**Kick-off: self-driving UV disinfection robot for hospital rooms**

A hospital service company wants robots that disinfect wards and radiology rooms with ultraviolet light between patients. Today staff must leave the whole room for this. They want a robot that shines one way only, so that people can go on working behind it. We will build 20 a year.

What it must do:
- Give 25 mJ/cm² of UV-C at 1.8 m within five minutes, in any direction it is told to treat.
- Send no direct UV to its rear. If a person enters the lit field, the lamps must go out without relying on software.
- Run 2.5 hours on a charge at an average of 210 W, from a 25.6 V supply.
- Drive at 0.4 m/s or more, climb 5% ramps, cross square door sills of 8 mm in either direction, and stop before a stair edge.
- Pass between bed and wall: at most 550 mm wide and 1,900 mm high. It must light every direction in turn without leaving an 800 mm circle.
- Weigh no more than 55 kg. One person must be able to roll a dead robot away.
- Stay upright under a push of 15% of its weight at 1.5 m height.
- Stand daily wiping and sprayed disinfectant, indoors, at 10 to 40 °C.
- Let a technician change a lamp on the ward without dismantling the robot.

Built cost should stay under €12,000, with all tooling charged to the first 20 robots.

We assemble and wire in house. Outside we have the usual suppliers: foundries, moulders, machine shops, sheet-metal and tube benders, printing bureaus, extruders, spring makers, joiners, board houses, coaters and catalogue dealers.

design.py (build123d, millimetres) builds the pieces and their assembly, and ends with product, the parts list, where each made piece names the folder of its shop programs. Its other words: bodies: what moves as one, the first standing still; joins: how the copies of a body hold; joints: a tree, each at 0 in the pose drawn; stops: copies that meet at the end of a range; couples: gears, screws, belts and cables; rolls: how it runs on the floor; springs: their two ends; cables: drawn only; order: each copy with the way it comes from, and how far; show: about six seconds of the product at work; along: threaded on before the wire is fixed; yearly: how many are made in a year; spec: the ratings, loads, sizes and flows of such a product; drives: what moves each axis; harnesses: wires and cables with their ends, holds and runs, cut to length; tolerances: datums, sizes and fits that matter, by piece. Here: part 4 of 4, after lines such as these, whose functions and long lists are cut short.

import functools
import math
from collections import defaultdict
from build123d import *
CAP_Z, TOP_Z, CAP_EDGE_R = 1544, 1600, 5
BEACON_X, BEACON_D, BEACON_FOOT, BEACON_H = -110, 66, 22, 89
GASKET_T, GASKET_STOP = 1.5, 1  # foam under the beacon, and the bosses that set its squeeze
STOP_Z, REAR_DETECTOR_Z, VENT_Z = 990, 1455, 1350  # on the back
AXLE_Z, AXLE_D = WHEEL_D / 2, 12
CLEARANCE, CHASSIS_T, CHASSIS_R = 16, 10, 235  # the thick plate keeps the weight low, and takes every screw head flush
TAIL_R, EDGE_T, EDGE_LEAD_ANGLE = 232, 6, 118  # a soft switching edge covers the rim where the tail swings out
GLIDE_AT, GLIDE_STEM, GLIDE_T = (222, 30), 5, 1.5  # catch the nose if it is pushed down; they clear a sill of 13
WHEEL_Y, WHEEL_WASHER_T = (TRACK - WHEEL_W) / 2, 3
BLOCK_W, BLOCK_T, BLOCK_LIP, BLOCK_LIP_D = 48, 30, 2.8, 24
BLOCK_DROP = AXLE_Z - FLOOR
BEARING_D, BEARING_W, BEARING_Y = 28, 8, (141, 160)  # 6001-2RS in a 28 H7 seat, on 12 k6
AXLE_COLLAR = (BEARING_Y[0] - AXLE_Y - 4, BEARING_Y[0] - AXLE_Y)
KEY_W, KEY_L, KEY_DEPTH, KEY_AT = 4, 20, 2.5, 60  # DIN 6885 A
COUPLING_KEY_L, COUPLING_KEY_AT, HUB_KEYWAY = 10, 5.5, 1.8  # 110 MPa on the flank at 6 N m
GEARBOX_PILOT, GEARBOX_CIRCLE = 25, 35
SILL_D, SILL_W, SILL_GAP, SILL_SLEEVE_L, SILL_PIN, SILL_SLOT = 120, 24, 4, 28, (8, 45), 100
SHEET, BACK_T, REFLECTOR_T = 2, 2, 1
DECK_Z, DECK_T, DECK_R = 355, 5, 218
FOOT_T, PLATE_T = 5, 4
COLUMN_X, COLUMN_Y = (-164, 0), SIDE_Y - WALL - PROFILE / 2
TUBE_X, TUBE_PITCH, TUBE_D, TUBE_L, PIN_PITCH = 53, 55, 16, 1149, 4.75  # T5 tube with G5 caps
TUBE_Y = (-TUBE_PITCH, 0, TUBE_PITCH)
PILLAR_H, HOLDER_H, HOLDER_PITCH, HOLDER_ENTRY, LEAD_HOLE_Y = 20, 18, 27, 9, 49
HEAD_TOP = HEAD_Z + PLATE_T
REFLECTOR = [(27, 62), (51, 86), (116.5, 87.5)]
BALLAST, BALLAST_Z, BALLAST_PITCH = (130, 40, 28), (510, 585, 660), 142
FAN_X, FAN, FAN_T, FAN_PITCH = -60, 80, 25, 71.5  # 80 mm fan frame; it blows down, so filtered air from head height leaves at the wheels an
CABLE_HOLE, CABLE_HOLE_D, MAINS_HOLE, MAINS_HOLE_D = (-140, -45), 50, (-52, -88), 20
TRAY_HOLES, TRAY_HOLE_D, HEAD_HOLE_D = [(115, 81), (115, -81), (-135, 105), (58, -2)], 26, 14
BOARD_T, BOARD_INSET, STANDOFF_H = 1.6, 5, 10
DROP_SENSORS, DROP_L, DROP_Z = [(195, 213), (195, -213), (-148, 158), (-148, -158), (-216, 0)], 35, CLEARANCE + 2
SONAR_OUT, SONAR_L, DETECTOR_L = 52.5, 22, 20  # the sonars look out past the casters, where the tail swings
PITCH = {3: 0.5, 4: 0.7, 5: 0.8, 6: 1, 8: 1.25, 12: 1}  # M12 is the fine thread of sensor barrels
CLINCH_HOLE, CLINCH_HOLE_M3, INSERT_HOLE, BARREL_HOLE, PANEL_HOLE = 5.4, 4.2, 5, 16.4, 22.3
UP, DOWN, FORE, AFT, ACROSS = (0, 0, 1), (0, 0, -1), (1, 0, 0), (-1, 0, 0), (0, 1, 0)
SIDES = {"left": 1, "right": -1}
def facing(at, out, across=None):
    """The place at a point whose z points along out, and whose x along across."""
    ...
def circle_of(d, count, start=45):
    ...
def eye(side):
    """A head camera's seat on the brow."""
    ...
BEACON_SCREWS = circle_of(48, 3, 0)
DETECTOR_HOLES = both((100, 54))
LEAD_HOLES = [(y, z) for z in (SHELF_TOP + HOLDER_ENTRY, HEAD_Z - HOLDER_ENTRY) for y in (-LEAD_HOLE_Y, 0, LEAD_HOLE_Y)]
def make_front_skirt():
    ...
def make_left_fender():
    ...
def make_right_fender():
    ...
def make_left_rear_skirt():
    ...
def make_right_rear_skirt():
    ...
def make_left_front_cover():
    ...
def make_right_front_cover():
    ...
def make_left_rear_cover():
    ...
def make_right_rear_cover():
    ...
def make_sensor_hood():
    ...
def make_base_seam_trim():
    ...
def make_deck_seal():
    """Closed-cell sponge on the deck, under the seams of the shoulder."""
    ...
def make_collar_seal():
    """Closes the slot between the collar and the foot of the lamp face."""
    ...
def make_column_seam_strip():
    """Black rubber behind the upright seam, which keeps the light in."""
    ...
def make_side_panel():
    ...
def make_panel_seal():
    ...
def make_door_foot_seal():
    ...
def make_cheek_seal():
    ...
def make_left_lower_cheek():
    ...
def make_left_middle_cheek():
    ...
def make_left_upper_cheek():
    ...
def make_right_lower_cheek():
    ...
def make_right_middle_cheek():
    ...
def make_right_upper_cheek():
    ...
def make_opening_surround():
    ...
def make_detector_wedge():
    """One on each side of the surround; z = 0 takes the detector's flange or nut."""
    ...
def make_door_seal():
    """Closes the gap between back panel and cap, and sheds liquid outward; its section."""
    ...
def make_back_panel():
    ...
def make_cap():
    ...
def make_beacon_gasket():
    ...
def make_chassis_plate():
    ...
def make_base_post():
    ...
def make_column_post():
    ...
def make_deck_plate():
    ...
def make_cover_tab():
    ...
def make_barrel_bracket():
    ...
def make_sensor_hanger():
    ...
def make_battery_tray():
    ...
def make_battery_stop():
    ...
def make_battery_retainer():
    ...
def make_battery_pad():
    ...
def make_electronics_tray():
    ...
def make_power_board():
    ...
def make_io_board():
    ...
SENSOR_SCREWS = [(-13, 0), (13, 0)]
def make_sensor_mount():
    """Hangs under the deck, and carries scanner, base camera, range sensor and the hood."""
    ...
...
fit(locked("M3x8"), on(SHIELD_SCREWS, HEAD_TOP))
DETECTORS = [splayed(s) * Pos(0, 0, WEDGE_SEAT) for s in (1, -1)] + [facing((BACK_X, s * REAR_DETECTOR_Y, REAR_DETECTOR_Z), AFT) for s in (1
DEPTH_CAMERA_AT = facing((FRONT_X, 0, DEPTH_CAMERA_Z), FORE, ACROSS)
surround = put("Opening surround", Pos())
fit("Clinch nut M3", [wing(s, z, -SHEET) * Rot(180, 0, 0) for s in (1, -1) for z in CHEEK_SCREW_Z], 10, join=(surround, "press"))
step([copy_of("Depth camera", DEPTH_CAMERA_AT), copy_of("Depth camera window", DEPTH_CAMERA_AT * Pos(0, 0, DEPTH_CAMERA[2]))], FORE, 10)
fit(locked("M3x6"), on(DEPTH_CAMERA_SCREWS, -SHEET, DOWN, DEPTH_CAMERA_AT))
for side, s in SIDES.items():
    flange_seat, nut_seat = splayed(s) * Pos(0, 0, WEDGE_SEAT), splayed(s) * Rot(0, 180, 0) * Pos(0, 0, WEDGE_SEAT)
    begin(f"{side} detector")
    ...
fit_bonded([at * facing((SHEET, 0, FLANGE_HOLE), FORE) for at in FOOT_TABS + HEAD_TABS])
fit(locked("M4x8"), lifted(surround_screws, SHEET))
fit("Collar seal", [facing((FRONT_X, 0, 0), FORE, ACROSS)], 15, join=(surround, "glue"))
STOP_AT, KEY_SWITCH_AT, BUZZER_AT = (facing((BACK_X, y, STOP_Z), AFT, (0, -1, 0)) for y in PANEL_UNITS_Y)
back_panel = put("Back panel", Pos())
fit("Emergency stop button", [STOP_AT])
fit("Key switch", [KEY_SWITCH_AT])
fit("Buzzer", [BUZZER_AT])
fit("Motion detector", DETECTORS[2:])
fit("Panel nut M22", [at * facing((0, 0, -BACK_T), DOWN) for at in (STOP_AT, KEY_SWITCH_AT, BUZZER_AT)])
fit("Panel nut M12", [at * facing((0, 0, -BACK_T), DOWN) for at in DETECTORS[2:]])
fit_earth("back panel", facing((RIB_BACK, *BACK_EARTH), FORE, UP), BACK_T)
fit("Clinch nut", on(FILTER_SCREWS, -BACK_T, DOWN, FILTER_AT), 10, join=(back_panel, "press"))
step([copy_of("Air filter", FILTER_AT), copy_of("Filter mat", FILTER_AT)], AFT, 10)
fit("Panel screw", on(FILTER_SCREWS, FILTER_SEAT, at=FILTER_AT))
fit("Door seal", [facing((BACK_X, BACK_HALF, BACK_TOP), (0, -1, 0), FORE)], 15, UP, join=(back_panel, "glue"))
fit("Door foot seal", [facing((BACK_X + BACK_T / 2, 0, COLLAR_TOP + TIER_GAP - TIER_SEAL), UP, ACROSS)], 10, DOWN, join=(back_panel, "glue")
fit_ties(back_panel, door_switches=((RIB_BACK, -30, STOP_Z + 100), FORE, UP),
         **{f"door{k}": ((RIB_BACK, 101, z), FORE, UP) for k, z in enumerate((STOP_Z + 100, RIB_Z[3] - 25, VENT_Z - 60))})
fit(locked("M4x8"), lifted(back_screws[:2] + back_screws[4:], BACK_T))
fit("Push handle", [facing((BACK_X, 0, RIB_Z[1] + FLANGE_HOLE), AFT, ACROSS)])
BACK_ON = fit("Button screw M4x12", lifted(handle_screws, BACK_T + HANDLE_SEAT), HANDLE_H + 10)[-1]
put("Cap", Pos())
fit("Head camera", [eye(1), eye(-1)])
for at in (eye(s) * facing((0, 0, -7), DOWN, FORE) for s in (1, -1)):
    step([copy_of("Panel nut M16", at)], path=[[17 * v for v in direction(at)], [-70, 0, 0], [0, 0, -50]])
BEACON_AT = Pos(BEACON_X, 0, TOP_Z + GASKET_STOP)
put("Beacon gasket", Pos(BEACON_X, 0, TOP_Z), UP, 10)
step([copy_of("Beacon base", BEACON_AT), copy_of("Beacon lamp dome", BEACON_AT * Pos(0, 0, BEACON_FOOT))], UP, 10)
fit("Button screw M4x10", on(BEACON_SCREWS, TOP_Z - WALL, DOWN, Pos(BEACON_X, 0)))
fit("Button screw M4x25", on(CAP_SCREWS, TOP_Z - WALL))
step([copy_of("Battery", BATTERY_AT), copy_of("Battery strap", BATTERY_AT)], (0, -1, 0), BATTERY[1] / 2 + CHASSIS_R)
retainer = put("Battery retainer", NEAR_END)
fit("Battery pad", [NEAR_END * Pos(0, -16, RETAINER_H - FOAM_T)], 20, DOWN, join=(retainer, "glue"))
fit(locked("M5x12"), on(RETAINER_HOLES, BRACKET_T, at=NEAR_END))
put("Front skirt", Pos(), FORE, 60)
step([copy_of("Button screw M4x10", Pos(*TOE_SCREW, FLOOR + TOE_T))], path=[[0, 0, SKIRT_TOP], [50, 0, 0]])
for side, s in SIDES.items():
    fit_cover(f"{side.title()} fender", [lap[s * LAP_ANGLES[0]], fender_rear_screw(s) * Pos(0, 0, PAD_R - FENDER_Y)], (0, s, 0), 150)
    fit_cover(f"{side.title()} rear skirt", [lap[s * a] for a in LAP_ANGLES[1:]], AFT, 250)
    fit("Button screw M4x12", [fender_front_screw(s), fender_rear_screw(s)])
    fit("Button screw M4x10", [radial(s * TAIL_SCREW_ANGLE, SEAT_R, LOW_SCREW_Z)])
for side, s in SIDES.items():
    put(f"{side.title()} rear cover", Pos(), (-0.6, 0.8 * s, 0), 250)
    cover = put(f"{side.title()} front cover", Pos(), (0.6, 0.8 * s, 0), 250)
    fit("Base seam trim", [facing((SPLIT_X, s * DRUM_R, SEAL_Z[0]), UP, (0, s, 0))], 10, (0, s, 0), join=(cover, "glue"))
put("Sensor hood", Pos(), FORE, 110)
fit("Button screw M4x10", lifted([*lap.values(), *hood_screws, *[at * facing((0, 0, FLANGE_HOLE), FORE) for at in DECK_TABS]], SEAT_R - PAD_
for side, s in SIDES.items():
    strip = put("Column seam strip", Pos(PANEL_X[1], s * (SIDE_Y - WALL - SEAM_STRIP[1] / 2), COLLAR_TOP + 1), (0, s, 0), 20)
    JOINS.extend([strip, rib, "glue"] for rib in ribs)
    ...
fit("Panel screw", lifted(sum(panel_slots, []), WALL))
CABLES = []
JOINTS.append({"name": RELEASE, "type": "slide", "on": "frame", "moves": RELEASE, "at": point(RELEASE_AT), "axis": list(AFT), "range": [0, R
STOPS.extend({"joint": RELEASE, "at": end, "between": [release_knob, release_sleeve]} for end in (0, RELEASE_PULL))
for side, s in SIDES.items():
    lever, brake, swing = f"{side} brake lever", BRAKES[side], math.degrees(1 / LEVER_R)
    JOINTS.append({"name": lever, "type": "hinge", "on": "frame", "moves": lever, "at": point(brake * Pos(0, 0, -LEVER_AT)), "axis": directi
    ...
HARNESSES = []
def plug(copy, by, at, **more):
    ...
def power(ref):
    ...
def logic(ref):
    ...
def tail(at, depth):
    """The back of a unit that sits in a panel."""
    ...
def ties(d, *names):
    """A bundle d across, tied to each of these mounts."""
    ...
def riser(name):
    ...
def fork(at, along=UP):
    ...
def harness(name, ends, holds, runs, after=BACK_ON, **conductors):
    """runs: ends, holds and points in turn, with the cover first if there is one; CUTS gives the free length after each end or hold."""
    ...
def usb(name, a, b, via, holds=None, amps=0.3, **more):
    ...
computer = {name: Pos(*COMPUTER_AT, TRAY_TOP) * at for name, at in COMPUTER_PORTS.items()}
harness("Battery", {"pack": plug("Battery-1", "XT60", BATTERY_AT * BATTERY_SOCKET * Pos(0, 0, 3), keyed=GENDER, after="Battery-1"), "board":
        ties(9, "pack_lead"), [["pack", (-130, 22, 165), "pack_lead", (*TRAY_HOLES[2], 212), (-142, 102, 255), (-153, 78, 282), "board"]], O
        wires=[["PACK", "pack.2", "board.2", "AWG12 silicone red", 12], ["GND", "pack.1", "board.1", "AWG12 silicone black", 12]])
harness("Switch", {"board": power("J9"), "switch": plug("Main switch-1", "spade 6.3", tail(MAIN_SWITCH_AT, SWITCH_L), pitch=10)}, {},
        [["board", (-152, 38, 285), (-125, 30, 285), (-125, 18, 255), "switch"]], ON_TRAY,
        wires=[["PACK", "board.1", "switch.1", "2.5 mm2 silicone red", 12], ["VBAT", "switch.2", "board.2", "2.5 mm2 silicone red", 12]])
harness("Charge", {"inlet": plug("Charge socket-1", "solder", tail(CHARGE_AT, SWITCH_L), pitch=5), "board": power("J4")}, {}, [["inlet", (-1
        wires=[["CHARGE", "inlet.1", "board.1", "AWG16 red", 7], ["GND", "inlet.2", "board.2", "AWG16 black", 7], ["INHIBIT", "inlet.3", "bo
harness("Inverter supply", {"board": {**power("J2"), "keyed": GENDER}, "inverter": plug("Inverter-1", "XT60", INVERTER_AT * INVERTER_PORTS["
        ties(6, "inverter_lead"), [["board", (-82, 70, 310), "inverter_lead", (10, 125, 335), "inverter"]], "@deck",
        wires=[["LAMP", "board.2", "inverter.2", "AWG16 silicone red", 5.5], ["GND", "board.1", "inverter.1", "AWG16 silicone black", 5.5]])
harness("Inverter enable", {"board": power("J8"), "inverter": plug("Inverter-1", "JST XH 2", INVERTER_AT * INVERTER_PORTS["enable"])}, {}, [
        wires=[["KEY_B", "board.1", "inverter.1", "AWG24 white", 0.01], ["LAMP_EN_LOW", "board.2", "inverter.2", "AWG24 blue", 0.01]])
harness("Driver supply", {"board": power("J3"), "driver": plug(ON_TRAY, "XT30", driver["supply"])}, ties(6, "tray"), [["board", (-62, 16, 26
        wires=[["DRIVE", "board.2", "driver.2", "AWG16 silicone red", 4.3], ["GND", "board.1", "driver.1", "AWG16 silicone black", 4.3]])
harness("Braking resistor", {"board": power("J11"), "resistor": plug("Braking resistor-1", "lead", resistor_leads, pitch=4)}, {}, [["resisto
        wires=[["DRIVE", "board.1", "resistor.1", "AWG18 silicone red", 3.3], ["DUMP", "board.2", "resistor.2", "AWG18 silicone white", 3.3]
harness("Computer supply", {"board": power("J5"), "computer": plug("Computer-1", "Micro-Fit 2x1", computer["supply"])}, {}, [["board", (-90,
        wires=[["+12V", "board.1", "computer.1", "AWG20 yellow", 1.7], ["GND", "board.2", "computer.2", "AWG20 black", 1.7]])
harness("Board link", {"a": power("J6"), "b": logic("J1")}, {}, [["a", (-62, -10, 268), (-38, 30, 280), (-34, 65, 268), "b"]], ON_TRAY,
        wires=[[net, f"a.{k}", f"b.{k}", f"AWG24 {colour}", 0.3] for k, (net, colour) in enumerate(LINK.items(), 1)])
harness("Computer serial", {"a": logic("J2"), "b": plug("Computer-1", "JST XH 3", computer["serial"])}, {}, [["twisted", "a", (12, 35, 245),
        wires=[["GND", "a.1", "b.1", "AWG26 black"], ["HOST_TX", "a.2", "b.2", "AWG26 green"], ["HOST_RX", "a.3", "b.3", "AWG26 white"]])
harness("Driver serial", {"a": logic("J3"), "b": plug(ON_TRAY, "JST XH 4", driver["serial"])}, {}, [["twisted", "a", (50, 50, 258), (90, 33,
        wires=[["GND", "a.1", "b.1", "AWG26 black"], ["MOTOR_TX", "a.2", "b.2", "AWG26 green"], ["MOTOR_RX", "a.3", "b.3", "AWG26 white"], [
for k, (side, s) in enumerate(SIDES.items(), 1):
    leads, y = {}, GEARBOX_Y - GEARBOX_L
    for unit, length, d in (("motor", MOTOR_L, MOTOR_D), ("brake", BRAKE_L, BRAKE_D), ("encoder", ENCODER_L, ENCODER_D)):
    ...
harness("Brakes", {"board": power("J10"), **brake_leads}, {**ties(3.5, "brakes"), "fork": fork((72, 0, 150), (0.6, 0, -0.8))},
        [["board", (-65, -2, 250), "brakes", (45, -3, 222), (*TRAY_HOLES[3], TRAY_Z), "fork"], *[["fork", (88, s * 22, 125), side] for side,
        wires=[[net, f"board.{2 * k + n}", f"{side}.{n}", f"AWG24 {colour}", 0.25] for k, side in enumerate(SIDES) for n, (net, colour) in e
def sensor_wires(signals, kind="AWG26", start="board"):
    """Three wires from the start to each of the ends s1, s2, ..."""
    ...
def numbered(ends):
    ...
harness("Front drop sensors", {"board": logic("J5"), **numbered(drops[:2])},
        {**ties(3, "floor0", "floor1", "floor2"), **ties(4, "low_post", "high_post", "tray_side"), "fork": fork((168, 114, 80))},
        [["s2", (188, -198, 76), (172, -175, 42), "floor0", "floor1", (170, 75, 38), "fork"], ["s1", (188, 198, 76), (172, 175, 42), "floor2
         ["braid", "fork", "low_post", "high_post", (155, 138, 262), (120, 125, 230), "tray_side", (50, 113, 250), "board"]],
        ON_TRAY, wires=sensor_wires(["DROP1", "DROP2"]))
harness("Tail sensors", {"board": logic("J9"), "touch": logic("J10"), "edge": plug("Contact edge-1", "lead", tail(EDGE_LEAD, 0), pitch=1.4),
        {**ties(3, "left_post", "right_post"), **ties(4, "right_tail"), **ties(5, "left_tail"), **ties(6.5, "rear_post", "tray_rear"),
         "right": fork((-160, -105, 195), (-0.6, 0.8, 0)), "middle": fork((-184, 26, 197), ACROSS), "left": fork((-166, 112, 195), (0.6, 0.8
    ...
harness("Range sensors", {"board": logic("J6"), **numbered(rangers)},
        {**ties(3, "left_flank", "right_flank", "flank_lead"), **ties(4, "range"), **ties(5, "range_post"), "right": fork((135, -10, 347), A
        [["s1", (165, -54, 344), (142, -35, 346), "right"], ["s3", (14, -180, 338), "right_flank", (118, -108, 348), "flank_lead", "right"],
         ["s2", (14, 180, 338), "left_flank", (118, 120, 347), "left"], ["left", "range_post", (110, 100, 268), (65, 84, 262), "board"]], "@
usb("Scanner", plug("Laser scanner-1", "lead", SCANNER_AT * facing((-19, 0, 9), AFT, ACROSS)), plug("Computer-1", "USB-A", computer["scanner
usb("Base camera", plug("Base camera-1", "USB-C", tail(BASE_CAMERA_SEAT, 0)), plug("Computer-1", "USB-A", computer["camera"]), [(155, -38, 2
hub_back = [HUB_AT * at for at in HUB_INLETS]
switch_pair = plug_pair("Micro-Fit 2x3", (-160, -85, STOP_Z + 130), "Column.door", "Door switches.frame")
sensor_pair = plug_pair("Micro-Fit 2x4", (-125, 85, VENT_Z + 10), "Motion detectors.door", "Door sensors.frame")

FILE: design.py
STOP_LOOP = [("STOP_FEED", "orange"), ("STOP_A", "violet"), ("KEY_A", "grey"), ("STOP_FEED", "orange"), ("STOP_B", "brown"), ("KEY_B", "white")]
control, signal = riser("control"), riser("signal")
harness("Column", {"board": power("J7"), "fan": plug("Fan-1", "lead", FAN_AT * facing((-FAN / 2, -25, 12), AFT, ACROSS), pitch=1.6), "door": switch_pair[0],
                   "hub": plug("USB hub-1", "JST XH 2", hub_back[1]), "beacon": plug("Beacon base-1", "JST PH 2", tail(BEACON_AT, 0))},
        {**ties(7.5, *control[:4]), **ties(4, *control[4:]), "foot": fork((-148, -48, 405)), "panel": fork((-182, -115, STOP_Z + 35)), "top": fork((-140, -30, 1530))},
        [["braid", "board", (-148, -48, 340), "foot", (-155, -60, 455), (-182, -98, 505), *control[:4], "panel"], ["fan", (-125, -30, 378), "foot"], ["braid", "panel", (-180, -95, STOP_Z + 70), "door"],
         ["braid", "panel", *control[4:], (-180, -95, 1445), (-155, -65, 1475), "top"], ["top", (-110, 15, 1565), (-90, 20, 1586), "hub"], ["top", (-150, 10, 1560), (-130, 40, 1535), (-110, 5, 1550), "beacon"]],
        TOP_ON, wires=[*[[net, f"board.{k}", f"door.{k}", f"AWG22 {colour}", 0.05] for k, (net, colour) in enumerate(STOP_LOOP, 1)],
                       ["BEACON", "board.7", "beacon.1", "AWG24 blue", 0.08], ["GND", "board.9", "beacon.2", "AWG24 black", 0.08],
                       ["FAN", "board.8", "fan.1", "AWG24 red", 0.08], ["GND", "board.10", "fan.2", "AWG24 black", 0.08],
                       ["+5V", "board.12", "hub.1", "AWG22 red", 1.1], ["GND", "board.11", "hub.2", "AWG22 black", 1.1]])
harness("Door switches", {"frame": switch_pair[1], "stop": plug("Emergency stop button-1", "ferrule", tail(STOP_AT, SWITCH_L), pitch=4.5),
                          "key": plug("Key switch-1", "ferrule", tail(KEY_SWITCH_AT, SWITCH_L), pitch=4.5)},
        {**ties(5, "door_switches"), "fork": fork((-140, -28, STOP_Z + 45), (-0.7, 0, 0.7))},
        [["stop", (-122, -8, STOP_Z + 12), "fork"], ["key", (-122, -47, STOP_Z + 12), "fork"], ["braid", "fork", "door_switches", (-160, -30, STOP_Z + 190), (-140, -70, STOP_Z + 195), "frame"]],
        wires=[*[[net, f"frame.{k}", end, f"AWG22 {colour}", 0.05] for k, ((net, colour), end) in enumerate(zip(STOP_LOOP, ["stop.1", "stop.2", "key.2", "stop.3", "stop.4", "key.4"]), 1)],
               ["STOP_A", "stop.2", "key.1", "AWG22 violet", 0.03], ["STOP_B", "stop.4", "key.3", "AWG22 brown", 0.03]])  # in twin ferrules
detectors = [plug(f"Motion detector-{k}", "JST GH 3", tail(at, DETECTOR_L)) for k, at in enumerate(DETECTORS, 1)]
rear_wires = sensor_wires(["MOTION3", "MOTION4"], "AWG26 PTFE", "frame")
harness("Motion detectors", {"board": logic("J4"), "beep": logic("J8"), "door": sensor_pair[0], **numbered(detectors[:2])},
        {**ties(5, "detector_leads", "foot_plate", *signal[:-1]), **ties(3.5, signal[-1], "top_plate"), "low": fork((-24, 108, 268), (-0.4, -0.4, 0.8)), "middle": fork((-146, COLUMN_Y - 2, 1290)),
         "front": fork((30, 66, HEAD_TOP + 7), FORE)},
        [["board", "low"], ["beep", "low"], ["middle", "door"],
         ["grey braid", "low", (-55, 85, 315), "detector_leads", (-128, -15, 335), (-135, -33, 360), (-135, -10, 388), "foot_plate", (-138, 72, 410), (-140, 78, 475),
          *signal[:-1], "middle", signal[-1], (-135, 72, 1460), (-125, 68, 1530), (-100, 66, 1582), "top_plate", "front"],
         ["front", (80, 62, 1590), (*DETECTOR_HOLES[0], 1578), (96, 54, 1548), "s1"],
         ["front", (55, 50, 1592), (55, 0, 1593), (78, -56, 1591), (*DETECTOR_HOLES[1], 1578), (96, -54, 1548), "s2"]], "@detector shield",
        wires=[*sensor_wires(["MOTION1", "MOTION2"], "AWG26 PTFE"), *[[net, f"board.{k + 6}", f"door.{k}", *kind] for k, (net, _, _, *kind) in enumerate(rear_wires, 1)],
               ["+5V", "beep.1", "door.7", "AWG26 red", 0.02], ["BUZZER", "beep.2", "door.8", "AWG26 violet", 0.02]])
harness("Door sensors", {"frame": sensor_pair[1], "buzzer": plug("Buzzer-1", "ferrule", tail(BUZZER_AT, SWITCH_L), pitch=6), **numbered(detectors[2:])},
        {**ties(3, "door0", "door1", "door2"), "fork": fork((-165, 70, VENT_Z + 60), (0.7, -0.7, 0))},
        [["buzzer", (-128, 65, STOP_Z + 15), (-170, 95, STOP_Z + 55), "door0", "door1", "door2", (-183, 98, VENT_Z + 35), "fork"], ["s1", (-152, 75, 1450), (-170, 88, 1425), "fork"],
         ["s2", (-150, -45, 1452), (-178, 40, 1432), (-180, 78, 1422), "fork"], ["grey braid", "fork", (-120, 25, VENT_Z + 75), (-105, 65, VENT_Z + 85), "frame"]],
        wires=[*rear_wires, ["+5V", "frame.7", "buzzer.1", "AWG26 red", 0.02], ["BUZZER", "frame.8", "buzzer.2", "AWG26 violet", 0.02]])
usb("Hub uplink", plug("Computer-1", "USB-A", computer["hub"]), plug("USB hub-1", "USB-C", hub_back[0]),
    [(-110, -110, 255), (-132, -60, 330), (-132, -57, 420), (-140, -85, 480), *riser("data"), (-138, -70, 1470), (-130, -30, 1550), (-105, -25, 1585)], ties(3.5, *riser("data")), 0.1)
hub_ports = [plug("USB hub-1", "USB-A", HUB_AT * at) for at in HUB_PORTS]
usb("Depth camera", plug("Depth camera-1", "USB-C", DEPTH_CAMERA_AT * DEPTH_CAMERA_PORT), hub_ports[1], [(128, 0, 1580), (105, 0, 1586)], amps=0.7)
for k, (side, s) in enumerate(SIDES.items()):
    usb(f"{side.title()} head camera", plug(f"Head camera-{k + 1}", "lead", tail(eye(s), 22)), hub_ports[2 * k], [(135, s * 20, 1582), (105, s * 35, 1587), (60, s * 45, 1586), (25, s * 26, 1586)], amps=0.2)

# lamps
BALLAST_X = BALLAST_SIDE - BALLAST[2] / 2


def ballast_ends(side):
    return {f"b{k}": plug(f"Ballast-{k}", "spring", facing((BALLAST_X, side * BALLAST[0] / 2, z), (0, side, 0), UP), pitch=4.5) for k, z in enumerate(BALLAST_Z, 1)}


def earth_ring(name):
    copy, at = EARTHS[name]
    return plug(copy, "ring M4", at * facing((0, 0, 0), FORE, UP))


MAINS = [("L", "brown"), ("N", "blue"), ("PE", "green-yellow")]
harness("Mains", {"inverter": plug("Inverter-1", "Mini-Fit 2x2", INVERTER_AT * INVERTER_PORTS["ac"]), **ballast_ends(-1), "earth": earth_ring("inlet")},
        {**ties(5.5, "mains"), "foot": fork((-45, -72, 415))},
        [["sleeve", "inverter", (10, -120, 320), (-40, -110, 320), (*MAINS_HOLE, 360), "foot", (-32, -80, 448), "mains"], ["foot", "earth"], ["mains", "b1"],
         *[[f"b{k}", (BALLAST_X + 6 * s, -100, (BALLAST_Z[k - 1] + BALLAST_Z[k]) / 2), f"b{k + 1}"] for k, s in ((1, -1), (2, 1))]],
        wires=[["PE", "inverter.4", "earth.1", "0.75 mm2 green-yellow"],
               *[[net, f"{a}.{n + shift}", f"{b}.{n}", f"0.75 mm2 {colour} 600 V", 0.6 * (net != "PE")]
                 for a, shift, b in (("inverter", 0, "b1"), ("b1", 3, "b2"), ("b2", 3, "b3")) for n, (net, colour) in enumerate(MAINS, 1)]])
holder_ends = {f"h{k + 1}": plug(holder, "spring", facing((TUBE_X - 8.5, y, z), AFT, ACROSS), pitch=3) for k, (holder, y, (_, z)) in enumerate(zip(lower_holders + upper_holders, 2 * TUBE_Y, LEAD_HOLES))}
harness("Lamp leads", {**ballast_ends(1), **holder_ends, "earth": earth_ring("to top plate"), "head": earth_ring("top plate")},
        {**ties(4.5, "holders", "leads_low", "leads_high", *riser("lamp")), "low": fork((-4, 30, 376), (0, -1, 0.3)), "high": fork((-10, 80, 1560), (0.5, -0.8, 0.3)),
         "join": fork((-17, 116, 775)), "part": fork((-17, 116, 1522)), **{f"f{k}": fork((BALLAST_X + 4, 100, z)) for k, z in enumerate(BALLAST_Z, 1)}},
        [["low", "holders", (-10, 78, 385), (-22, 76, 420), (-26, 80, 445), "leads_low", "f1", "f2", "f3", "leads_high", (-18, 117, 750), "join", *riser("lamp"), "part", "high"], *[[f"b{k}", f"f{k}"] for k in (1, 2, 3)],
         ["earth", (-20, 75, 745), (-26, 112, 748), "join"], ["part", (-60, 112, 1538), (-102, 98, 1552), "head"],
         *[["low" if k < 3 else "high", (12, y + 3, z), (REFLECTOR[0][0], y, z), f"h{k + 1}"] for k, (y, z) in enumerate(LEAD_HOLES)]], TOP_ON,
        wires=[["PE", "earth.1", "head.1", "1.5 mm2 green-yellow"]] + [[f"TUBE{k}_{2 * end + n}", f"b{k}.{2 * end + n}", f"h{k + 3 * end}.{n}", f"AWG20 PTFE {colour} 600 V", 0.43] for k in (1, 2, 3) for end, colour in enumerate(("white", "grey")) for n in (1, 2)])

# bonding: a star of wires from the ballast plate to foot plate, top plate, reflector and back panel; serrated washers bond posts, shelf and surround to the two plates.
# The back panel's wire hangs in a loop, so that the panel comes 200 off for its plugs to be parted.
for name, via in {"frame": [(-30, 28, 438), (-70, 62, 425), (-92, 82, 390)], "reflector": [(-8, -20, 738), (14, -10, 732)], "back panel": [(-45, -52, 738), (-75, -42, 660), (-102, -28, 605), (-132, -14, 660), (-162, -5, 722)]}.items():
    harness(f"{name.capitalize()} earth", {"a": earth_ring(f"to {name}"), "b": earth_ring(name)}, {}, [["a", *via, "b"]], wires=[["PE", "a.1", "b.1", "1.5 mm2 green-yellow"]])

def placed(name, piece):
    return [at * piece for at in PLACES[name]]


if __name__ == "__main__":
    assembly = Compound(children=[
        *placed("Front skirt", make_front_skirt()),  # Front skirt
        *placed("Left fender", make_left_fender()),  # Left fender
        *placed("Right fender", make_right_fender()),  # Right fender
        *placed("Left rear skirt", make_left_rear_skirt()),  # Left rear skirt
        *placed("Right rear skirt", make_right_rear_skirt()),  # Right rear skirt
        *placed("Left front cover", make_left_front_cover()),  # Left front cover
        *placed("Right front cover", make_right_front_cover()),  # Right front cover
        *placed("Left rear cover", make_left_rear_cover()),  # Left rear cover
        *placed("Right rear cover", make_right_rear_cover()),  # Right rear cover
        *placed("Sensor hood", make_sensor_hood()),  # Sensor hood
        *placed("Cap", make_cap()),  # Cap
        *placed("Side panel", make_side_panel()),  # Side panel
        *placed("Left lower cheek", make_left_lower_cheek()),  # Left lower cheek
        *placed("Left middle cheek", make_left_middle_cheek()),  # Left middle cheek
        *placed("Left upper cheek", make_left_upper_cheek()),  # Left upper cheek
        *placed("Right lower cheek", make_right_lower_cheek()),  # Right lower cheek
        *placed("Right middle cheek", make_right_middle_cheek()),  # Right middle cheek
        *placed("Right upper cheek", make_right_upper_cheek()),  # Right upper cheek
        *placed("Opening surround", make_opening_surround()),  # Opening surround
        *placed("Back panel", make_back_panel()),  # Back panel
        *placed("Door seal", make_door_seal()),  # Door seal
        *placed("Base seam trim", make_base_seam_trim()),  # Base seam trim
        *placed("Column seam strip", make_column_seam_strip()),  # Column seam strip
        *placed("Beacon gasket", make_beacon_gasket()),  # Beacon gasket
        *placed("Chassis plate", make_chassis_plate()),  # Chassis plate
        *placed("Base post", make_base_post()),  # Base post
        *placed("Column post", make_column_post()),  # Column post
        *placed("Deck plate", make_deck_plate()),  # Deck plate
        *placed("Cover tab", make_cover_tab()),  # Cover tab
        *placed("Battery tray", make_battery_tray()),  # Battery tray
        *placed("Battery stop", make_battery_stop()),  # Battery stop
        *placed("Battery retainer", make_battery_retainer()),  # Battery retainer
        *placed("Battery pad", make_battery_pad()),  # Battery pad
        *placed("Electronics tray", make_electronics_tray()),  # Electronics tray
        *placed("Power board", make_power_board()),  # Power board
        *placed("IO board", make_io_board()),  # IO board
        *placed("Sensor mount", make_sensor_mount()),  # Sensor mount
        *placed("Bearing block", make_bearing_block()),  # Bearing block
        *placed("Bearing cap", make_bearing_cap()),  # Bearing cap
        *placed("Axle", make_axle()),  # Axle
        *placed("Outer spacer", make_outer_spacer()),  # Outer spacer
        *placed("Inner spacer", make_inner_spacer()),  # Inner spacer
        *placed("Wheel spacer", make_wheel_spacer()),  # Wheel spacer
        *placed("Motor bracket", make_motor_bracket()),  # Motor bracket
        *placed("Caster carrier", make_caster_carrier()),  # Caster carrier
        *placed("Spring bridge", make_spring_bridge()),  # Spring bridge
        *placed("Guide post", make_guide_post()),  # Guide post
        *placed("Guide bush", make_guide_bush()),  # Guide bush
        *placed("Caster spring", make_caster_spring()),  # Caster spring
        *placed("Barrel bracket", make_barrel_bracket()),  # Barrel bracket
        *placed("Foot plate", make_foot_plate()),  # Foot plate
        *placed("Top plate", make_top_plate()),  # Top plate
        *placed("Rib", make_rib()),  # Rib
        *placed("Reflector", make_reflector()),  # Reflector
        *placed("Lamp shelf", make_lamp_shelf()),  # Lamp shelf
        *placed("Ballast plate", make_ballast_plate()),  # Ballast plate
        *placed("Light baffle", make_light_baffle()),  # Light baffle
        *placed("Panel seal", make_panel_seal()),  # Panel seal
        *placed("Cheek seal", make_cheek_seal()),  # Cheek seal
        *placed("Door foot seal", make_door_foot_seal()),  # Door foot seal
        *placed("Collar seal", make_collar_seal()),  # Collar seal
        *placed("Deck seal", make_deck_seal()),  # Deck seal
        *placed("Detector wedge", make_detector_wedge()),  # Detector wedge
        *placed("Detector shield", make_detector_shield()),  # Detector shield
        *placed("Terminal cover", make_terminal_cover()),  # Terminal cover
        *placed("Sensor hanger", make_sensor_hanger()),  # Sensor hanger
        *placed("Sill wheel bracket", make_sill_wheel_bracket()),  # Sill wheel bracket
        *placed("Gearbox", make_gearbox()),  # Gearbox
        *placed("Gearbox output", make_gearbox_output()),  # Gearbox output
        *placed("Motor", make_motor()),  # Motor
        *placed("Motor rotor", make_motor_rotor()),  # Motor rotor
        *placed("Brake", make_brake()),  # Brake
        *placed("Brake lever", make_brake_lever()),  # Brake lever
        *placed("Release sleeve", make_release_sleeve()),  # Release sleeve
        *placed("Release knob", make_release_knob()),  # Release knob
        *placed("Sheath clip", make_sheath_clip()),  # Sheath clip
        *placed("Encoder", make_encoder()),  # Encoder
        *placed("Motor coupling hub", make_motor_coupling_hub()),  # Motor coupling hub
        *placed("Axle coupling hub", make_axle_coupling_hub()),  # Axle coupling hub
        *placed("Coupling spider", make_coupling_spider()),  # Coupling spider
        *placed("Wheel hub", make_wheel_hub()),  # Wheel hub
        *placed("Tyre", make_tyre()),  # Tyre
        *placed("Key", parallel_key(KEY_L)),  # Key
        *placed("Coupling key", parallel_key(COUPLING_KEY_L)),  # Coupling key
        *placed("Caster plate", make_caster_plate()),  # Caster plate
        *placed("Caster fork", make_caster_fork()),  # Caster fork
        *placed("Caster wheel", make_caster_wheel()),  # Caster wheel
        *placed("Rubber buffer", make_rubber_buffer()),  # Rubber buffer
        *placed("Nose glide", make_nose_glide()),  # Nose glide
        *placed("Sill wheel", make_sill_wheel()),  # Sill wheel
        *placed("Sill wheel sleeve", sleeve(12, SILL_PIN[0], SILL_SLEEVE_L)),  # Sill wheel sleeve
        *placed("Contact edge", make_contact_edge()),  # Contact edge
        *placed("Braking resistor", make_braking_resistor()),  # Braking resistor
        *placed("Battery", make_battery()),  # Battery
        *placed("Battery strap", make_battery_strap()),  # Battery strap
        *placed("Computer", make_computer()),  # Computer
        *placed("Motor driver", make_motor_driver()),  # Motor driver
        *placed("Inverter", make_inverter()),  # Inverter
        *placed("USB hub", make_usb_hub()),  # USB hub
        *placed("Ballast", make_ballast()),  # Ballast
        *placed("Drop sensor", make_drop_sensor()),  # Drop sensor
        *placed("Sonar", make_sonar()),  # Sonar
        *placed("Air filter", make_air_filter()),  # Air filter
        *placed("Filter mat", make_filter_mat()),  # Filter mat
        *placed("Push handle", make_push_handle()),  # Push handle
        *placed("Fan", make_fan()),  # Fan
        *placed("Laser scanner", make_laser_scanner()),  # Laser scanner
        *placed("Base camera", make_base_camera()),  # Base camera
        *placed("Range sensor", make_range_sensor()),  # Range sensor
        *placed("Depth camera", make_depth_camera()),  # Depth camera
        *placed("Depth camera window", make_depth_camera_window()),  # Depth camera window
        *placed("Head camera", make_head_camera()),  # Head camera
        *placed("Motion detector", make_motion_detector()),  # Motion detector
        *placed("Beacon base", make_beacon_base()),  # Beacon base
        *placed("Beacon lamp dome", make_beacon_lamp_dome()),  # Beacon lamp dome
        *placed("UV lamp", make_uv_lamp()),  # UV lamp
        *placed("Lamp holder", make_lamp_holder()),  # Lamp holder
        *placed("Emergency stop button", make_emergency_stop_button()),  # Emergency stop button
        *placed("Key switch", make_key_switch()),  # Key switch
        *placed("Buzzer", make_buzzer()),  # Buzzer
        *placed("Main switch", make_main_switch()),  # Main switch
        *placed("Charge socket", make_charge_socket()),  # Charge socket
        *placed("Gusset", make_gusset()),  # Gusset
        *placed("Tie mount", make_tie_mount()),  # Tie mount
        *placed("Tray grommet", grommet(TRAY_HOLE_D, SHEET)),  # Tray grommet
        *placed("Deck grommet", grommet(CABLE_HOLE_D, DECK_T + FOOT_T)),  # Deck grommet
        *placed("Mains grommet", grommet(MAINS_HOLE_D, DECK_T + FOOT_T)),  # Mains grommet
        *placed("Head grommet", grommet(HEAD_HOLE_D, PLATE_T)),  # Head grommet
        *placed("Lead grommet", grommet(10, REFLECTOR_T)),  # Lead grommet
        *placed("Bearing outer ring", sleeve(BEARING_D, 17.2, BEARING_W)),  # Bearing outer ring
        *placed("Bearing inner ring", sleeve(17.1, AXLE_D, BEARING_W)),  # Bearing inner ring
        *placed("Wheel washer", sleeve(20, 5.5, WHEEL_WASHER_T)),  # Wheel washer
        *placed("Wheel screw, thread lock", cap_screw(5, 12)),  # Wheel screw, thread lock
        *placed("Set screw, thread lock", set_screw(4, SET_SCREW_L)),  # Set screw, thread lock
        *placed("Earth screw", cap_screw(4, 8)),  # Earth screw
        *placed("Gearbox screw, thread lock", cap_screw(4, 10)),  # Gearbox screw, thread lock
        *placed("Cap screw M8x25", cap_screw(8, 25)),  # Cap screw M8x25
        *placed("Lock nut M8", nut(8, 13, 6.8, 2.4)),  # Lock nut M8
        *placed("Button screw M3x6, thread lock", button_screw(3, 6)),  # Button screw M3x6, thread lock
        *placed("Button screw M3x8, thread lock", button_screw(3, 8)),  # Button screw M3x8, thread lock
        *placed("Button screw M4x6, thread lock", button_screw(4, 6)),  # Button screw M4x6, thread lock
        *placed("Button screw M4x8, thread lock", button_screw(4, 8)),  # Button screw M4x8, thread lock
        *placed("Button screw M4x10", button_screw(4, 10)),  # Button screw M4x10
        *placed("Button screw M4x12", button_screw(4, 12)),  # Button screw M4x12
        *placed("Button screw M4x16, thread lock", button_screw(4, 16)),  # Button screw M4x16, thread lock
        *placed("Button screw M4x25", button_screw(4, 25)),  # Button screw M4x25
        *placed("Button screw M4x30", button_screw(4, 30)),  # Button screw M4x30
        *placed("Button screw M5x8, thread lock", button_screw(5, 8)),  # Button screw M5x8, thread lock
        *placed("Button screw M5x12, thread lock", button_screw(5, 12)),  # Button screw M5x12, thread lock
        *placed("Button screw M6x16, thread lock", button_screw(6, 16)),  # Button screw M6x16, thread lock
        *placed("Countersunk screw M5x16, thread lock", sunk_screw(5, 16)),  # Countersunk screw M5x16, thread lock
        *placed("Countersunk screw M6x20, thread lock", sunk_screw(6, 20)),  # Countersunk screw M6x20, thread lock
        *placed("Cheek screw", button_screw(3, 8)),  # Cheek screw
        *placed("Panel screw", button_screw(4, 8)),  # Panel screw
        *placed("Earth locking washer", sleeve(8, 4.3, 0.5)),  # Earth locking washer
        *placed("Earth locking washer M6", sleeve(11, 6.4, 0.5)),  # Earth locking washer M6
        *placed("Panel nut M12", nut(12, 15, 3)),  # Panel nut M12
        *placed("Panel nut M16", nut(16, 20, 3)),  # Panel nut M16
        *placed("Panel nut M22", nut(22, 26, 3)),  # Panel nut M22
        *placed("Slot nut M4", slot_nut(4)),  # Slot nut M4
        *placed("Slot nut M5", slot_nut(5)),  # Slot nut M5
        *placed("Clinch nut", clinch_nut(4, CLINCH_HOLE, 7.9, 2)),  # Clinch nut
        *placed("Clinch nut M3", clinch_nut(3, CLINCH_HOLE_M3, 6.3, 1.5)),  # Clinch nut M3
        *placed("Earth lock nut", nut(4, 7, 3.2, 1.8)),  # Earth lock nut
        *placed("Insert", make_insert()),  # Insert
        *placed("Standoff", sleeve(CLINCH_HOLE_M3, 3, STANDOFF_H)),  # Standoff
        *placed("Pillar", make_pillar()),  # Pillar
        *placed("Dowel 4x12", dowel(4, 12)),  # Dowel 4x12
        *placed("Dowel 6x10", dowel(6, 10)),  # Dowel 6x10
        *placed("Dowel 8x45", dowel(*SILL_PIN)),  # Dowel 8x45
    ])


def made(folder, material, look):
    return {"folder": folder, "material": material, "finish": look}


def bought(name, look=None, grams=None, **more):
    return {"bought": name, **({"finish": look, "grams": grams} if look else {}), **more}


def thread(male, d, pitch, z0, z1, at=(0, 0)):
    return {"male": male, "d": d, "pitch": pitch, "from": [*at, z0], "to": [*at, z1]}


GEARMOTOR = "gearmotor: flat brushless motor 24 V 50 W 6000 rpm (250 rpm/V), planetary gearbox 40:1, brake 0.1 N m with hand release lever and switch, encoder 500 pulses"
COUPLING = "jaw coupling 25 x 30, steel hubs, bores 12 with keyways, 9 N m"
WHEEL = "drive wheel 150 x 35, polyurethane on aluminium, bore 12 with keyway"
CASTER = "swivel caster 75 mm, ball race, polyurethane, 60 kg"
SILL_WHEEL = "polyurethane wheel 120 x 24, with two 608 bearings and spacers, 100 kg"
PULL_CONTROL = "turn-to-lock pull control in an M16 sleeve, with two Bowden cables"
PACK = "LiFePO4 battery 25.6 V 30 Ah, with BMS protection, thermistor, 20 A fuse and pull strap"
CASSETTE = "air filter cassette 120 x 120, with G4 mat"
DEPTH_UNIT = "depth camera 90 x 25 x 25, USB-C, 5 V 3.5 W"
BEACON = "blue LED beacon lamp 24 V 2 W"

product = {
    "name": "UV disinfection mobile robot",
    "yearly": 20,
    "pieces": {
        "Front skirt": made("front_skirt", "PA12", "white paint"),
        "Left fender": made("left_fender", "PA12", "white paint"),
        "Right fender": made("right_fender", "PA12", "white paint"),
        "Left rear skirt": made("left_rear_skirt", "PA12", "white paint"),
        "Right rear skirt": made("right_rear_skirt", "PA12", "white paint"),
        "Left front cover": made("left_front_cover", "PA12", "white paint"),
        "Right front cover": made("right_front_cover", "PA12", "white paint"),
        "Left rear cover": made("left_rear_cover", "PA12", "white paint"),
        "Right rear cover": made("right_rear_cover", "PA12", "white paint"),
        "Sensor hood": made("sensor_hood", "PA12", "white paint"),
        "Cap": made("cap", "PA12", "white paint"),
        "Side panel": made("side_panel", "ASA", "white plastic"),
        "Left lower cheek": made("left_lower_cheek", "ASA", "white plastic"),
        "Left middle cheek": made("left_middle_cheek", "ASA", "white plastic"),
        "Left upper cheek": made("left_upper_cheek", "ASA", "white plastic"),
        "Right lower cheek": made("right_lower_cheek", "ASA", "white plastic"),
        "Right middle cheek": made("right_middle_cheek", "ASA", "white plastic"),
        "Right upper cheek": made("right_upper_cheek", "ASA", "white plastic"),
        "Opening surround": made("opening_surround", "aluminium 5052-H32", "white paint"),
        "Back panel": made("back_panel", "aluminium 5052-H32", "black paint"),
        "Door seal": made("door_seal", "rubber EPDM", "black rubber"),
        "Base seam trim": made("base_seam_trim", "rubber EPDM", "black rubber"),
        "Column seam strip": made("column_seam_strip", "rubber EPDM", "black rubber"),
        "Beacon gasket": made("beacon_gasket", "foam", "black rubber"),
        "Chassis plate": made("chassis_plate", "mild steel S235", "white paint"),
        "Base post": made("base_post", "aluminium 6063-T6", "aluminium"),
        "Column post": made("column_post", "aluminium 6063-T6", "aluminium"),
        "Deck plate": made("deck_plate", "aluminium 6061-T6", "aluminium"),
        "Cover tab": made("cover_tab", "mild steel S235", "zinc steel"),
        "Battery tray": made("battery_tray", "aluminium 5052-H32", "aluminium"),
        "Battery stop": made("battery_stop", "mild steel S235", "zinc steel"),
        "Battery retainer": made("battery_retainer", "mild steel S235", "zinc steel"),
        "Battery pad": made("battery_pad", "foam", "black rubber"),
        "Electronics tray": made("electronics_tray", "aluminium 5052-H32", "aluminium"),
        "Power board": made("power_board", "FR4", "green plastic"),
        "IO board": made("io_board", "FR4", "green plastic"),
        "Sensor mount": made("sensor_mount", "PA12", "black plastic"),
        "Bearing block": made("bearing_block", "aluminium 6061-T6", "aluminium"),
        "Bearing cap": made("bearing_cap", "aluminium 5052-H32", "aluminium"),
        "Axle": made("axle", "stainless steel 303", "stainless steel"),
        "Outer spacer": made("outer_spacer", "aluminium 6061-T6", "aluminium"),
        "Inner spacer": made("inner_spacer", "stainless steel 303", "stainless steel"),
        "Wheel spacer": made("wheel_spacer", "stainless steel 303", "stainless steel"),
        "Motor bracket": made("motor_bracket", "mild steel S235", "zinc steel"),
        "Caster carrier": made("caster_carrier", "aluminium 6061-T6", "aluminium"),
        "Spring bridge": made("spring_bridge", "aluminium 6061-T6", "aluminium"),
        "Guide post": made("guide_post", "stainless steel 303", "stainless steel"),
        "Guide bush": made("guide_bush", "phosphor bronze", "bronze"),
        "Caster spring": made("caster_spring", "spring steel", "blackened steel"),
        "Barrel bracket": made("barrel_bracket", "mild steel S235", "zinc steel"),
        "Foot plate": made("foot_plate", "aluminium 6061-T6", "aluminium"),
        "Top plate": made("top_plate", "aluminium 6061-T6", "aluminium"),
        "Rib": made("rib", "aluminium 5052-H32", "aluminium"),
        "Reflector": made("reflector", "aluminium 1050-H14", "polished aluminium"),
        "Lamp shelf": made("lamp_shelf", "aluminium 5052-H32", "aluminium"),
        "Ballast plate": made("ballast_plate", "aluminium 5052-H32", "aluminium"),
        "Light baffle": made("light_baffle", "aluminium 5052-H32", "black paint"),
        "Panel seal": made("panel_seal", "foam", "white rubber"),
        "Cheek seal": made("cheek_seal", "foam", "white rubber"),
        "Door foot seal": made("door_foot_seal", "foam", "white rubber"),
        "Collar seal": made("collar_seal", "foam", "white rubber"),
        "Deck seal": made("deck_seal", "foam", "white rubber"),
        "Detector wedge": made("detector_wedge", "aluminium 6063-T6", "white paint"),
        "Detector shield": made("detector_shield", "aluminium 5052-H32", "aluminium"),
        "Terminal cover": made("terminal_cover", "aluminium 5052-H32", "aluminium"),
        "Sensor hanger": made("sensor_hanger", "mild steel S235", "zinc steel"),
        "Sill wheel bracket": made("sill_wheel_bracket", "aluminium 6061-T6", "aluminium"),
        "Gearbox": bought(GEARMOTOR, "steel", 240, threads=[thread(False, 4, PITCH[4], 0, -8, p) for p in circle_of(GEARBOX_CIRCLE, 4)]),
        "Gearbox output": bought(GEARMOTOR, "steel", 130),
        "Motor": bought(GEARMOTOR, "black paint", 120),
        "Motor rotor": bought(GEARMOTOR, "steel", 55),
        "Brake": bought(GEARMOTOR, "zinc steel", 100),
        "Brake lever": bought(GEARMOTOR, "zinc steel", 20),
        "Release sleeve": bought(PULL_CONTROL, "zinc steel", 90, threads=[thread(True, 16, 1, 0, -SLEEVE_L)]),
        "Release knob": bought(PULL_CONTROL, "yellow plastic", 25),
        "Sheath clip": bought("self-adhesive clip for a 5 mm sheath", "black plastic", 1, material="PA6"),
        "Encoder": bought(GEARMOTOR, "black plastic", 15),
        "Motor coupling hub": bought(COUPLING, "steel", 37, threads=[{"male": False, "d": 4, "pitch": 0.7, "from": [0, -COUPLING_D / 2, SET_SCREW_Z], "to": [0, -AXLE_D / 2 - HUB_KEYWAY, SET_SCREW_Z]}]),
        "Axle coupling hub": bought(COUPLING, "steel", 37, threads=[{"male": False, "d": 4, "pitch": 0.7, "from": [0, -COUPLING_D / 2, SET_SCREW_Z], "to": [0, -AXLE_D / 2 - HUB_KEYWAY, SET_SCREW_Z]}]),
        "Coupling spider": bought(COUPLING, "red plastic", 3),
        "Wheel hub": bought(WHEEL, "aluminium", 410, material="aluminium A356"),
        "Tyre": bought(WHEEL, "grey rubber", 180, material="TPU"),
        "Key": bought("DIN6885 A 4x4x20 parallel key", "steel", 2.4),
        "Coupling key": bought("DIN6885 A 4x4x10 parallel key", "steel", 1.2),
        "Caster plate": bought(CASTER, "zinc steel", 100),
        "Caster fork": bought(CASTER, "zinc steel", 120),
        "Caster wheel": bought(CASTER, "grey plastic", 90),
        "Nose glide": bought("nylon glide 16, with self-locking M5 stud", "white plastic", 0.4, material="PA6", threads=[thread(True, GLIDE_STEM, PITCH[GLIDE_STEM], 0, -9)]),
        "Sill wheel": bought(SILL_WHEEL, "grey plastic", 170),
        "Sill wheel sleeve": bought(SILL_WHEEL, "steel", 14),
        "Contact edge": bought("miniature switching edge 10 x 6, 730 long, self-adhesive, 8k2 end resistor, with lead", "white rubber", 40, material="TPE"),
        "Braking resistor": bought("aluminium-housed resistor 10 ohm 50 W, with leads", "aluminium", 32),
        "Rubber buffer": bought("rubber buffer 20 x 20, type D, stud M6", "black rubber", 14, threads=[thread(True, 6, 1, 0, -6)]),
        "Battery": bought(PACK, "blue plastic", 8000),
        "Battery strap": bought(PACK, "black plastic", 12),
        "Computer": bought("fanless navigation computer 12 V 20 W, with neural processor and Wi-Fi", "dark grey paint", 750),
        "Motor driver": bought("two-channel brushless motor driver 24 V 2 x 5 A, with encoder inputs and a hardware enable", "black paint", 260),
        "Inverter": bought("sine inverter 24 V to 230 V 300 W, with isolated 24 V enable input, soft start, fused output and earth-leakage trip", "aluminium", 1300),
        "USB hub": bought("powered USB 3 hub 5 V, three ports", "black plastic", 60),
        "Ballast": bought("electronic ballast 230 V for one T5 UV-C tube, with loop-through terminals", "white paint", 280),

        "Drop sensor": bought("infrared drop sensor in an M12 barrel, 5 V, output conducts while it sees the floor, with lead", "black plastic", 14, threads=[thread(True, 12, 1, DROP_L - 5, 0)]),
        "Sonar": bought("ultrasonic sensor in an M16 barrel, 120 degree beam, 5 V, pulse-width output, with lead", "light grey plastic", 15, threads=[thread(True, 16, 1, 0, -SONAR_L)]),
        "Air filter": bought(CASSETTE, "black plastic", 50),
        "Filter mat": bought(CASSETTE, "grey plastic", 3),
        "Push handle": bought("bridge handle, holes 140 apart", "black plastic", 85, material="PA6-GF30"),
        "Fan": bought("fan 80 x 25, 24 V 2 W", "black plastic", 85),
        "Laser scanner": bought("planar laser scanner (lidar) 12 m, 5 V 1 W, with USB lead", "black plastic", 50, threads=[thread(False, 3, PITCH[3], 0, 6, p) for p in SENSOR_SCREWS]),
        "Base camera": bought("short-range stereo camera, USB-C, 5 V 1.5 W", "black plastic", 55, threads=[thread(False, 3, PITCH[3], 0, 6, p) for p in SENSOR_SCREWS]),
        "Range sensor": bought("infrared range sensor 5 V, open collector, JST GH socket", "black plastic", 12, threads=[thread(False, 3, PITCH[3], 0, 6, p) for p in SENSOR_SCREWS]),
        "Depth camera": bought(DEPTH_UNIT, "light grey paint", 70, threads=[thread(False, 3, PITCH[3], 0, 6, p) for p in DEPTH_CAMERA_SCREWS]),
        "Depth camera window": bought(DEPTH_UNIT, "black plastic", 2),
        "Head camera": bought("wide-angle camera in an M16 barrel, 5 V 1 W, with USB lead", "black plastic", 25, threads=[thread(True, 16, 1, 0, -22)]),
        "Motion detector": bought("passive infrared detector in an M12 barrel, 150 degree lens, 5 V, normally closed output, JST GH socket", "light grey plastic", 8, threads=[thread(True, 12, 1, 0, -DETECTOR_L)]),
        "Beacon base": bought(BEACON, "#101840 plastic", 90, threads=[thread(False, 4, PITCH[4], 0, 8, p) for p in BEACON_SCREWS]),
        "Beacon lamp dome": bought(BEACON, "#38b4ff plastic", 32, material="PC"),
        "UV lamp": bought("UV-C tube lamp T5 40 W, G5, 1149 long, ozone-free, sleeved", "#c8fbff plastic", 115, material="glass"),
        "Lamp holder": bought("G5 lamp holder, ceramic, twist lock, 2 A 500 V", "white plastic", 14, material="ceramic"),
        "Emergency stop button": bought("emergency stop button 22 mm, head 40, latching, two break contacts 24 V 2 A", "red plastic", 45, threads=[thread(True, 22, 1, 0, -SWITCH_L)]),
        "Key switch": bought("key switch 22 mm, two make contacts 24 V 2 A", "chrome", 55, threads=[thread(True, 22, 1, 0, -SWITCH_L)]),
        "Buzzer": bought("panel buzzer 22 mm, 5 V 20 mA, 80 dB", "black plastic", 18, threads=[thread(True, 22, 1, 0, -SWITCH_L)]),
        "Main switch": bought("rotary main switch 22 mm, 32 V 25 A", "red plastic", 35, threads=[thread(True, 22, 1, 0, -SWITCH_L)]),
        "Charge socket": bought("charge socket 22 mm, three sunk female contacts, 10 A", "black plastic", 25, threads=[thread(True, 22, 1, 0, -SWITCH_L)]),
        "Gusset": bought("cast corner gusset 28 x 28 for slot 6 profile", "aluminium", 12, material="aluminium A380"),
        "Tie mount": bought("self-adhesive cable tie mount 19 x 19", "black plastic", 0.7, material="PA6"),
        "Tray grommet": bought("grommet for a 26 hole in 2 mm", "black rubber", 2, material="rubber"),
        "Deck grommet": bought("grommet for a 50 hole in 10 mm", "black rubber", 6, material="rubber"),
        "Mains grommet": bought("grommet for a 20 hole in 10 mm", "black rubber", 2, material="rubber"),
        "Head grommet": bought("silicone grommet for a 14 hole in 4 mm", "black rubber", 2, material="silicone"),
        "Lead grommet": bought("silicone grommet for a 10 hole in 1 mm", "black rubber", 0.4, material="silicone"),
        "Bearing outer ring": bought("BEARING 6001"),
        "Bearing inner ring": bought("BEARING 6001"),
        "Wheel washer": bought("axle end washer 5.5 x 20 x 3", "zinc steel", 6.8),
        "Wheel screw, thread lock": bought("ISO4762 M5x12"),
        "Set screw, thread lock": bought("ISO4026 M4x5"),
        "Earth screw": bought("ISO4762 M4x8"),
        "Gearbox screw, thread lock": bought("ISO4762 M4x10"),
        "Cap screw M8x25": bought("ISO4762 M8x25"),
        "Lock nut M8": bought("ISO7040 M8"),
        "Button screw M3x6, thread lock": bought("ISO7380 M3x6"),
        "Button screw M3x8, thread lock": bought("ISO7380 M3x8"),
        "Button screw M4x6, thread lock": bought("ISO7380 M4x6"),
        "Button screw M4x8, thread lock": bought("ISO7380 M4x8"),
        "Button screw M4x10": bought("ISO7380 M4x10"),
        "Button screw M4x12": bought("ISO7380 M4x12"),
        "Button screw M4x16, thread lock": bought("ISO7380 M4x16"),
        "Button screw M4x25": bought("ISO7380 M4x25"),
        "Button screw M4x30": bought("ISO7380 M4x30"),
        "Button screw M5x8, thread lock": bought("ISO7380 M5x8"),
        "Button screw M5x12, thread lock": bought("ISO7380 M5x12"),
        "Button screw M6x16, thread lock": bought("ISO7380 M6x16"),
        "Countersunk screw M5x16, thread lock": bought("ISO10642 M5x16"),
        "Countersunk screw M6x20, thread lock": bought("ISO10642 M6x20"),
        "Cheek screw": bought("ISO7380 M3x8", finish="stainless steel"),
        "Panel screw": bought("ISO7380 M4x8", finish="stainless steel"),
        "Earth locking washer": bought("DIN6798 A 4.3 serrated locking washer", "zinc steel", 0.14),
        "Earth locking washer M6": bought("DIN6798 A 6.4 serrated locking washer", "zinc steel", 0.3),
        "Panel nut M12": bought("panel nut M12x1", "zinc steel", 2, threads=[thread(False, 12, 1, 0, 3)]),
        "Panel nut M16": bought("panel nut M16x1", "zinc steel", 3, threads=[thread(False, 16, 1, 0, 3)]),
        "Panel nut M22": bought("panel nut M22x1", "zinc steel", 4, threads=[thread(False, 22, 1, 0, 3)]),
        "Slot nut M4": bought("T-slot nut M4 with spring ball, for slot 6", "zinc steel", 3.5, threads=[thread(False, 4, PITCH[4], -0.6, -5.2)]),
        "Slot nut M5": bought("T-slot nut M5 with spring ball, for slot 6", "zinc steel", 3.5, threads=[thread(False, 5, PITCH[5], -0.6, -5.2)]),
        "Clinch nut": bought("CLINCH M4"),
        "Clinch nut M3": bought("CLINCH M3"),
        "Earth lock nut": bought("ISO10511 M4"),
        "Insert": bought("INSERT M4x6"),
        "Standoff": bought("STANDOFF M3x10"),
        "Pillar": bought("hexagon pillar M4 x 20, male and female", "zinc steel", 8, threads=[thread(True, 4, 0.7, 0, -6), thread(False, 4, 0.7, PILLAR_H, PILLAR_H - 9)]),
        "Dowel 4x12": bought("ISO2338 4x12"),
        "Dowel 6x10": bought("ISO2338 6x10"),
        "Dowel 8x45": bought("ISO2338 8x45"),
    },
    "bodies": dict(BODIES),
    "joins": JOINS,
    "joints": JOINTS,
    "stops": STOPS,
    "couples": COUPLES,
    "drives": DRIVES,
    "springs": SPRINGS,
    "rolls": {"along": [1, 0, 0], "wheels": WHEELS},
    "cables": CABLES,
    "harnesses": HARNESSES,
    "order": ORDER,
    "tolerances": {
        "Bearing block": {"general": "ISO 2768-mK", "datums": [[0, BLOCK_DROP, BLOCK_T / 4], [0, 0, BLOCK_T / 2]],
                          "features": [{"at": [0, 0, BLOCK_T / 2], "size": "H7", "position": 0.05, "ra": 0.8}]},
        "Axle": {"general": "ISO 2768-mK", "features": [{"at": [AXLE_D / 2, 0, AXLE_COLLAR[1] + BEARING_W / 2], "size": [0, 0.012], "ra": 0.8}]},  # k6 is +0.001 to +0.012
    },
    "show": [
        {"move": {"roll": 500}, "seconds": 1.5},
        {"light": True, "seconds": 1},
        {"move": {"roll": 800}, "seconds": 2, "steady": True},
        {"move": {"roll": 700, "left rear swivel": 180, "right rear swivel": -180}, "seconds": 0.5},
        {"move": {"roll": 0}, "seconds": 2},
    ],
    "spec": {"grams": 45000, "size": [CHASSIS_R + TAIL_R + EDGE_T, 2 * (TAIL_R + EDGE_T), TOP_Z + GASKET_STOP + BEACON_H], "volts": 25.6, "watts": 210, "run_hours": 2.5},
}
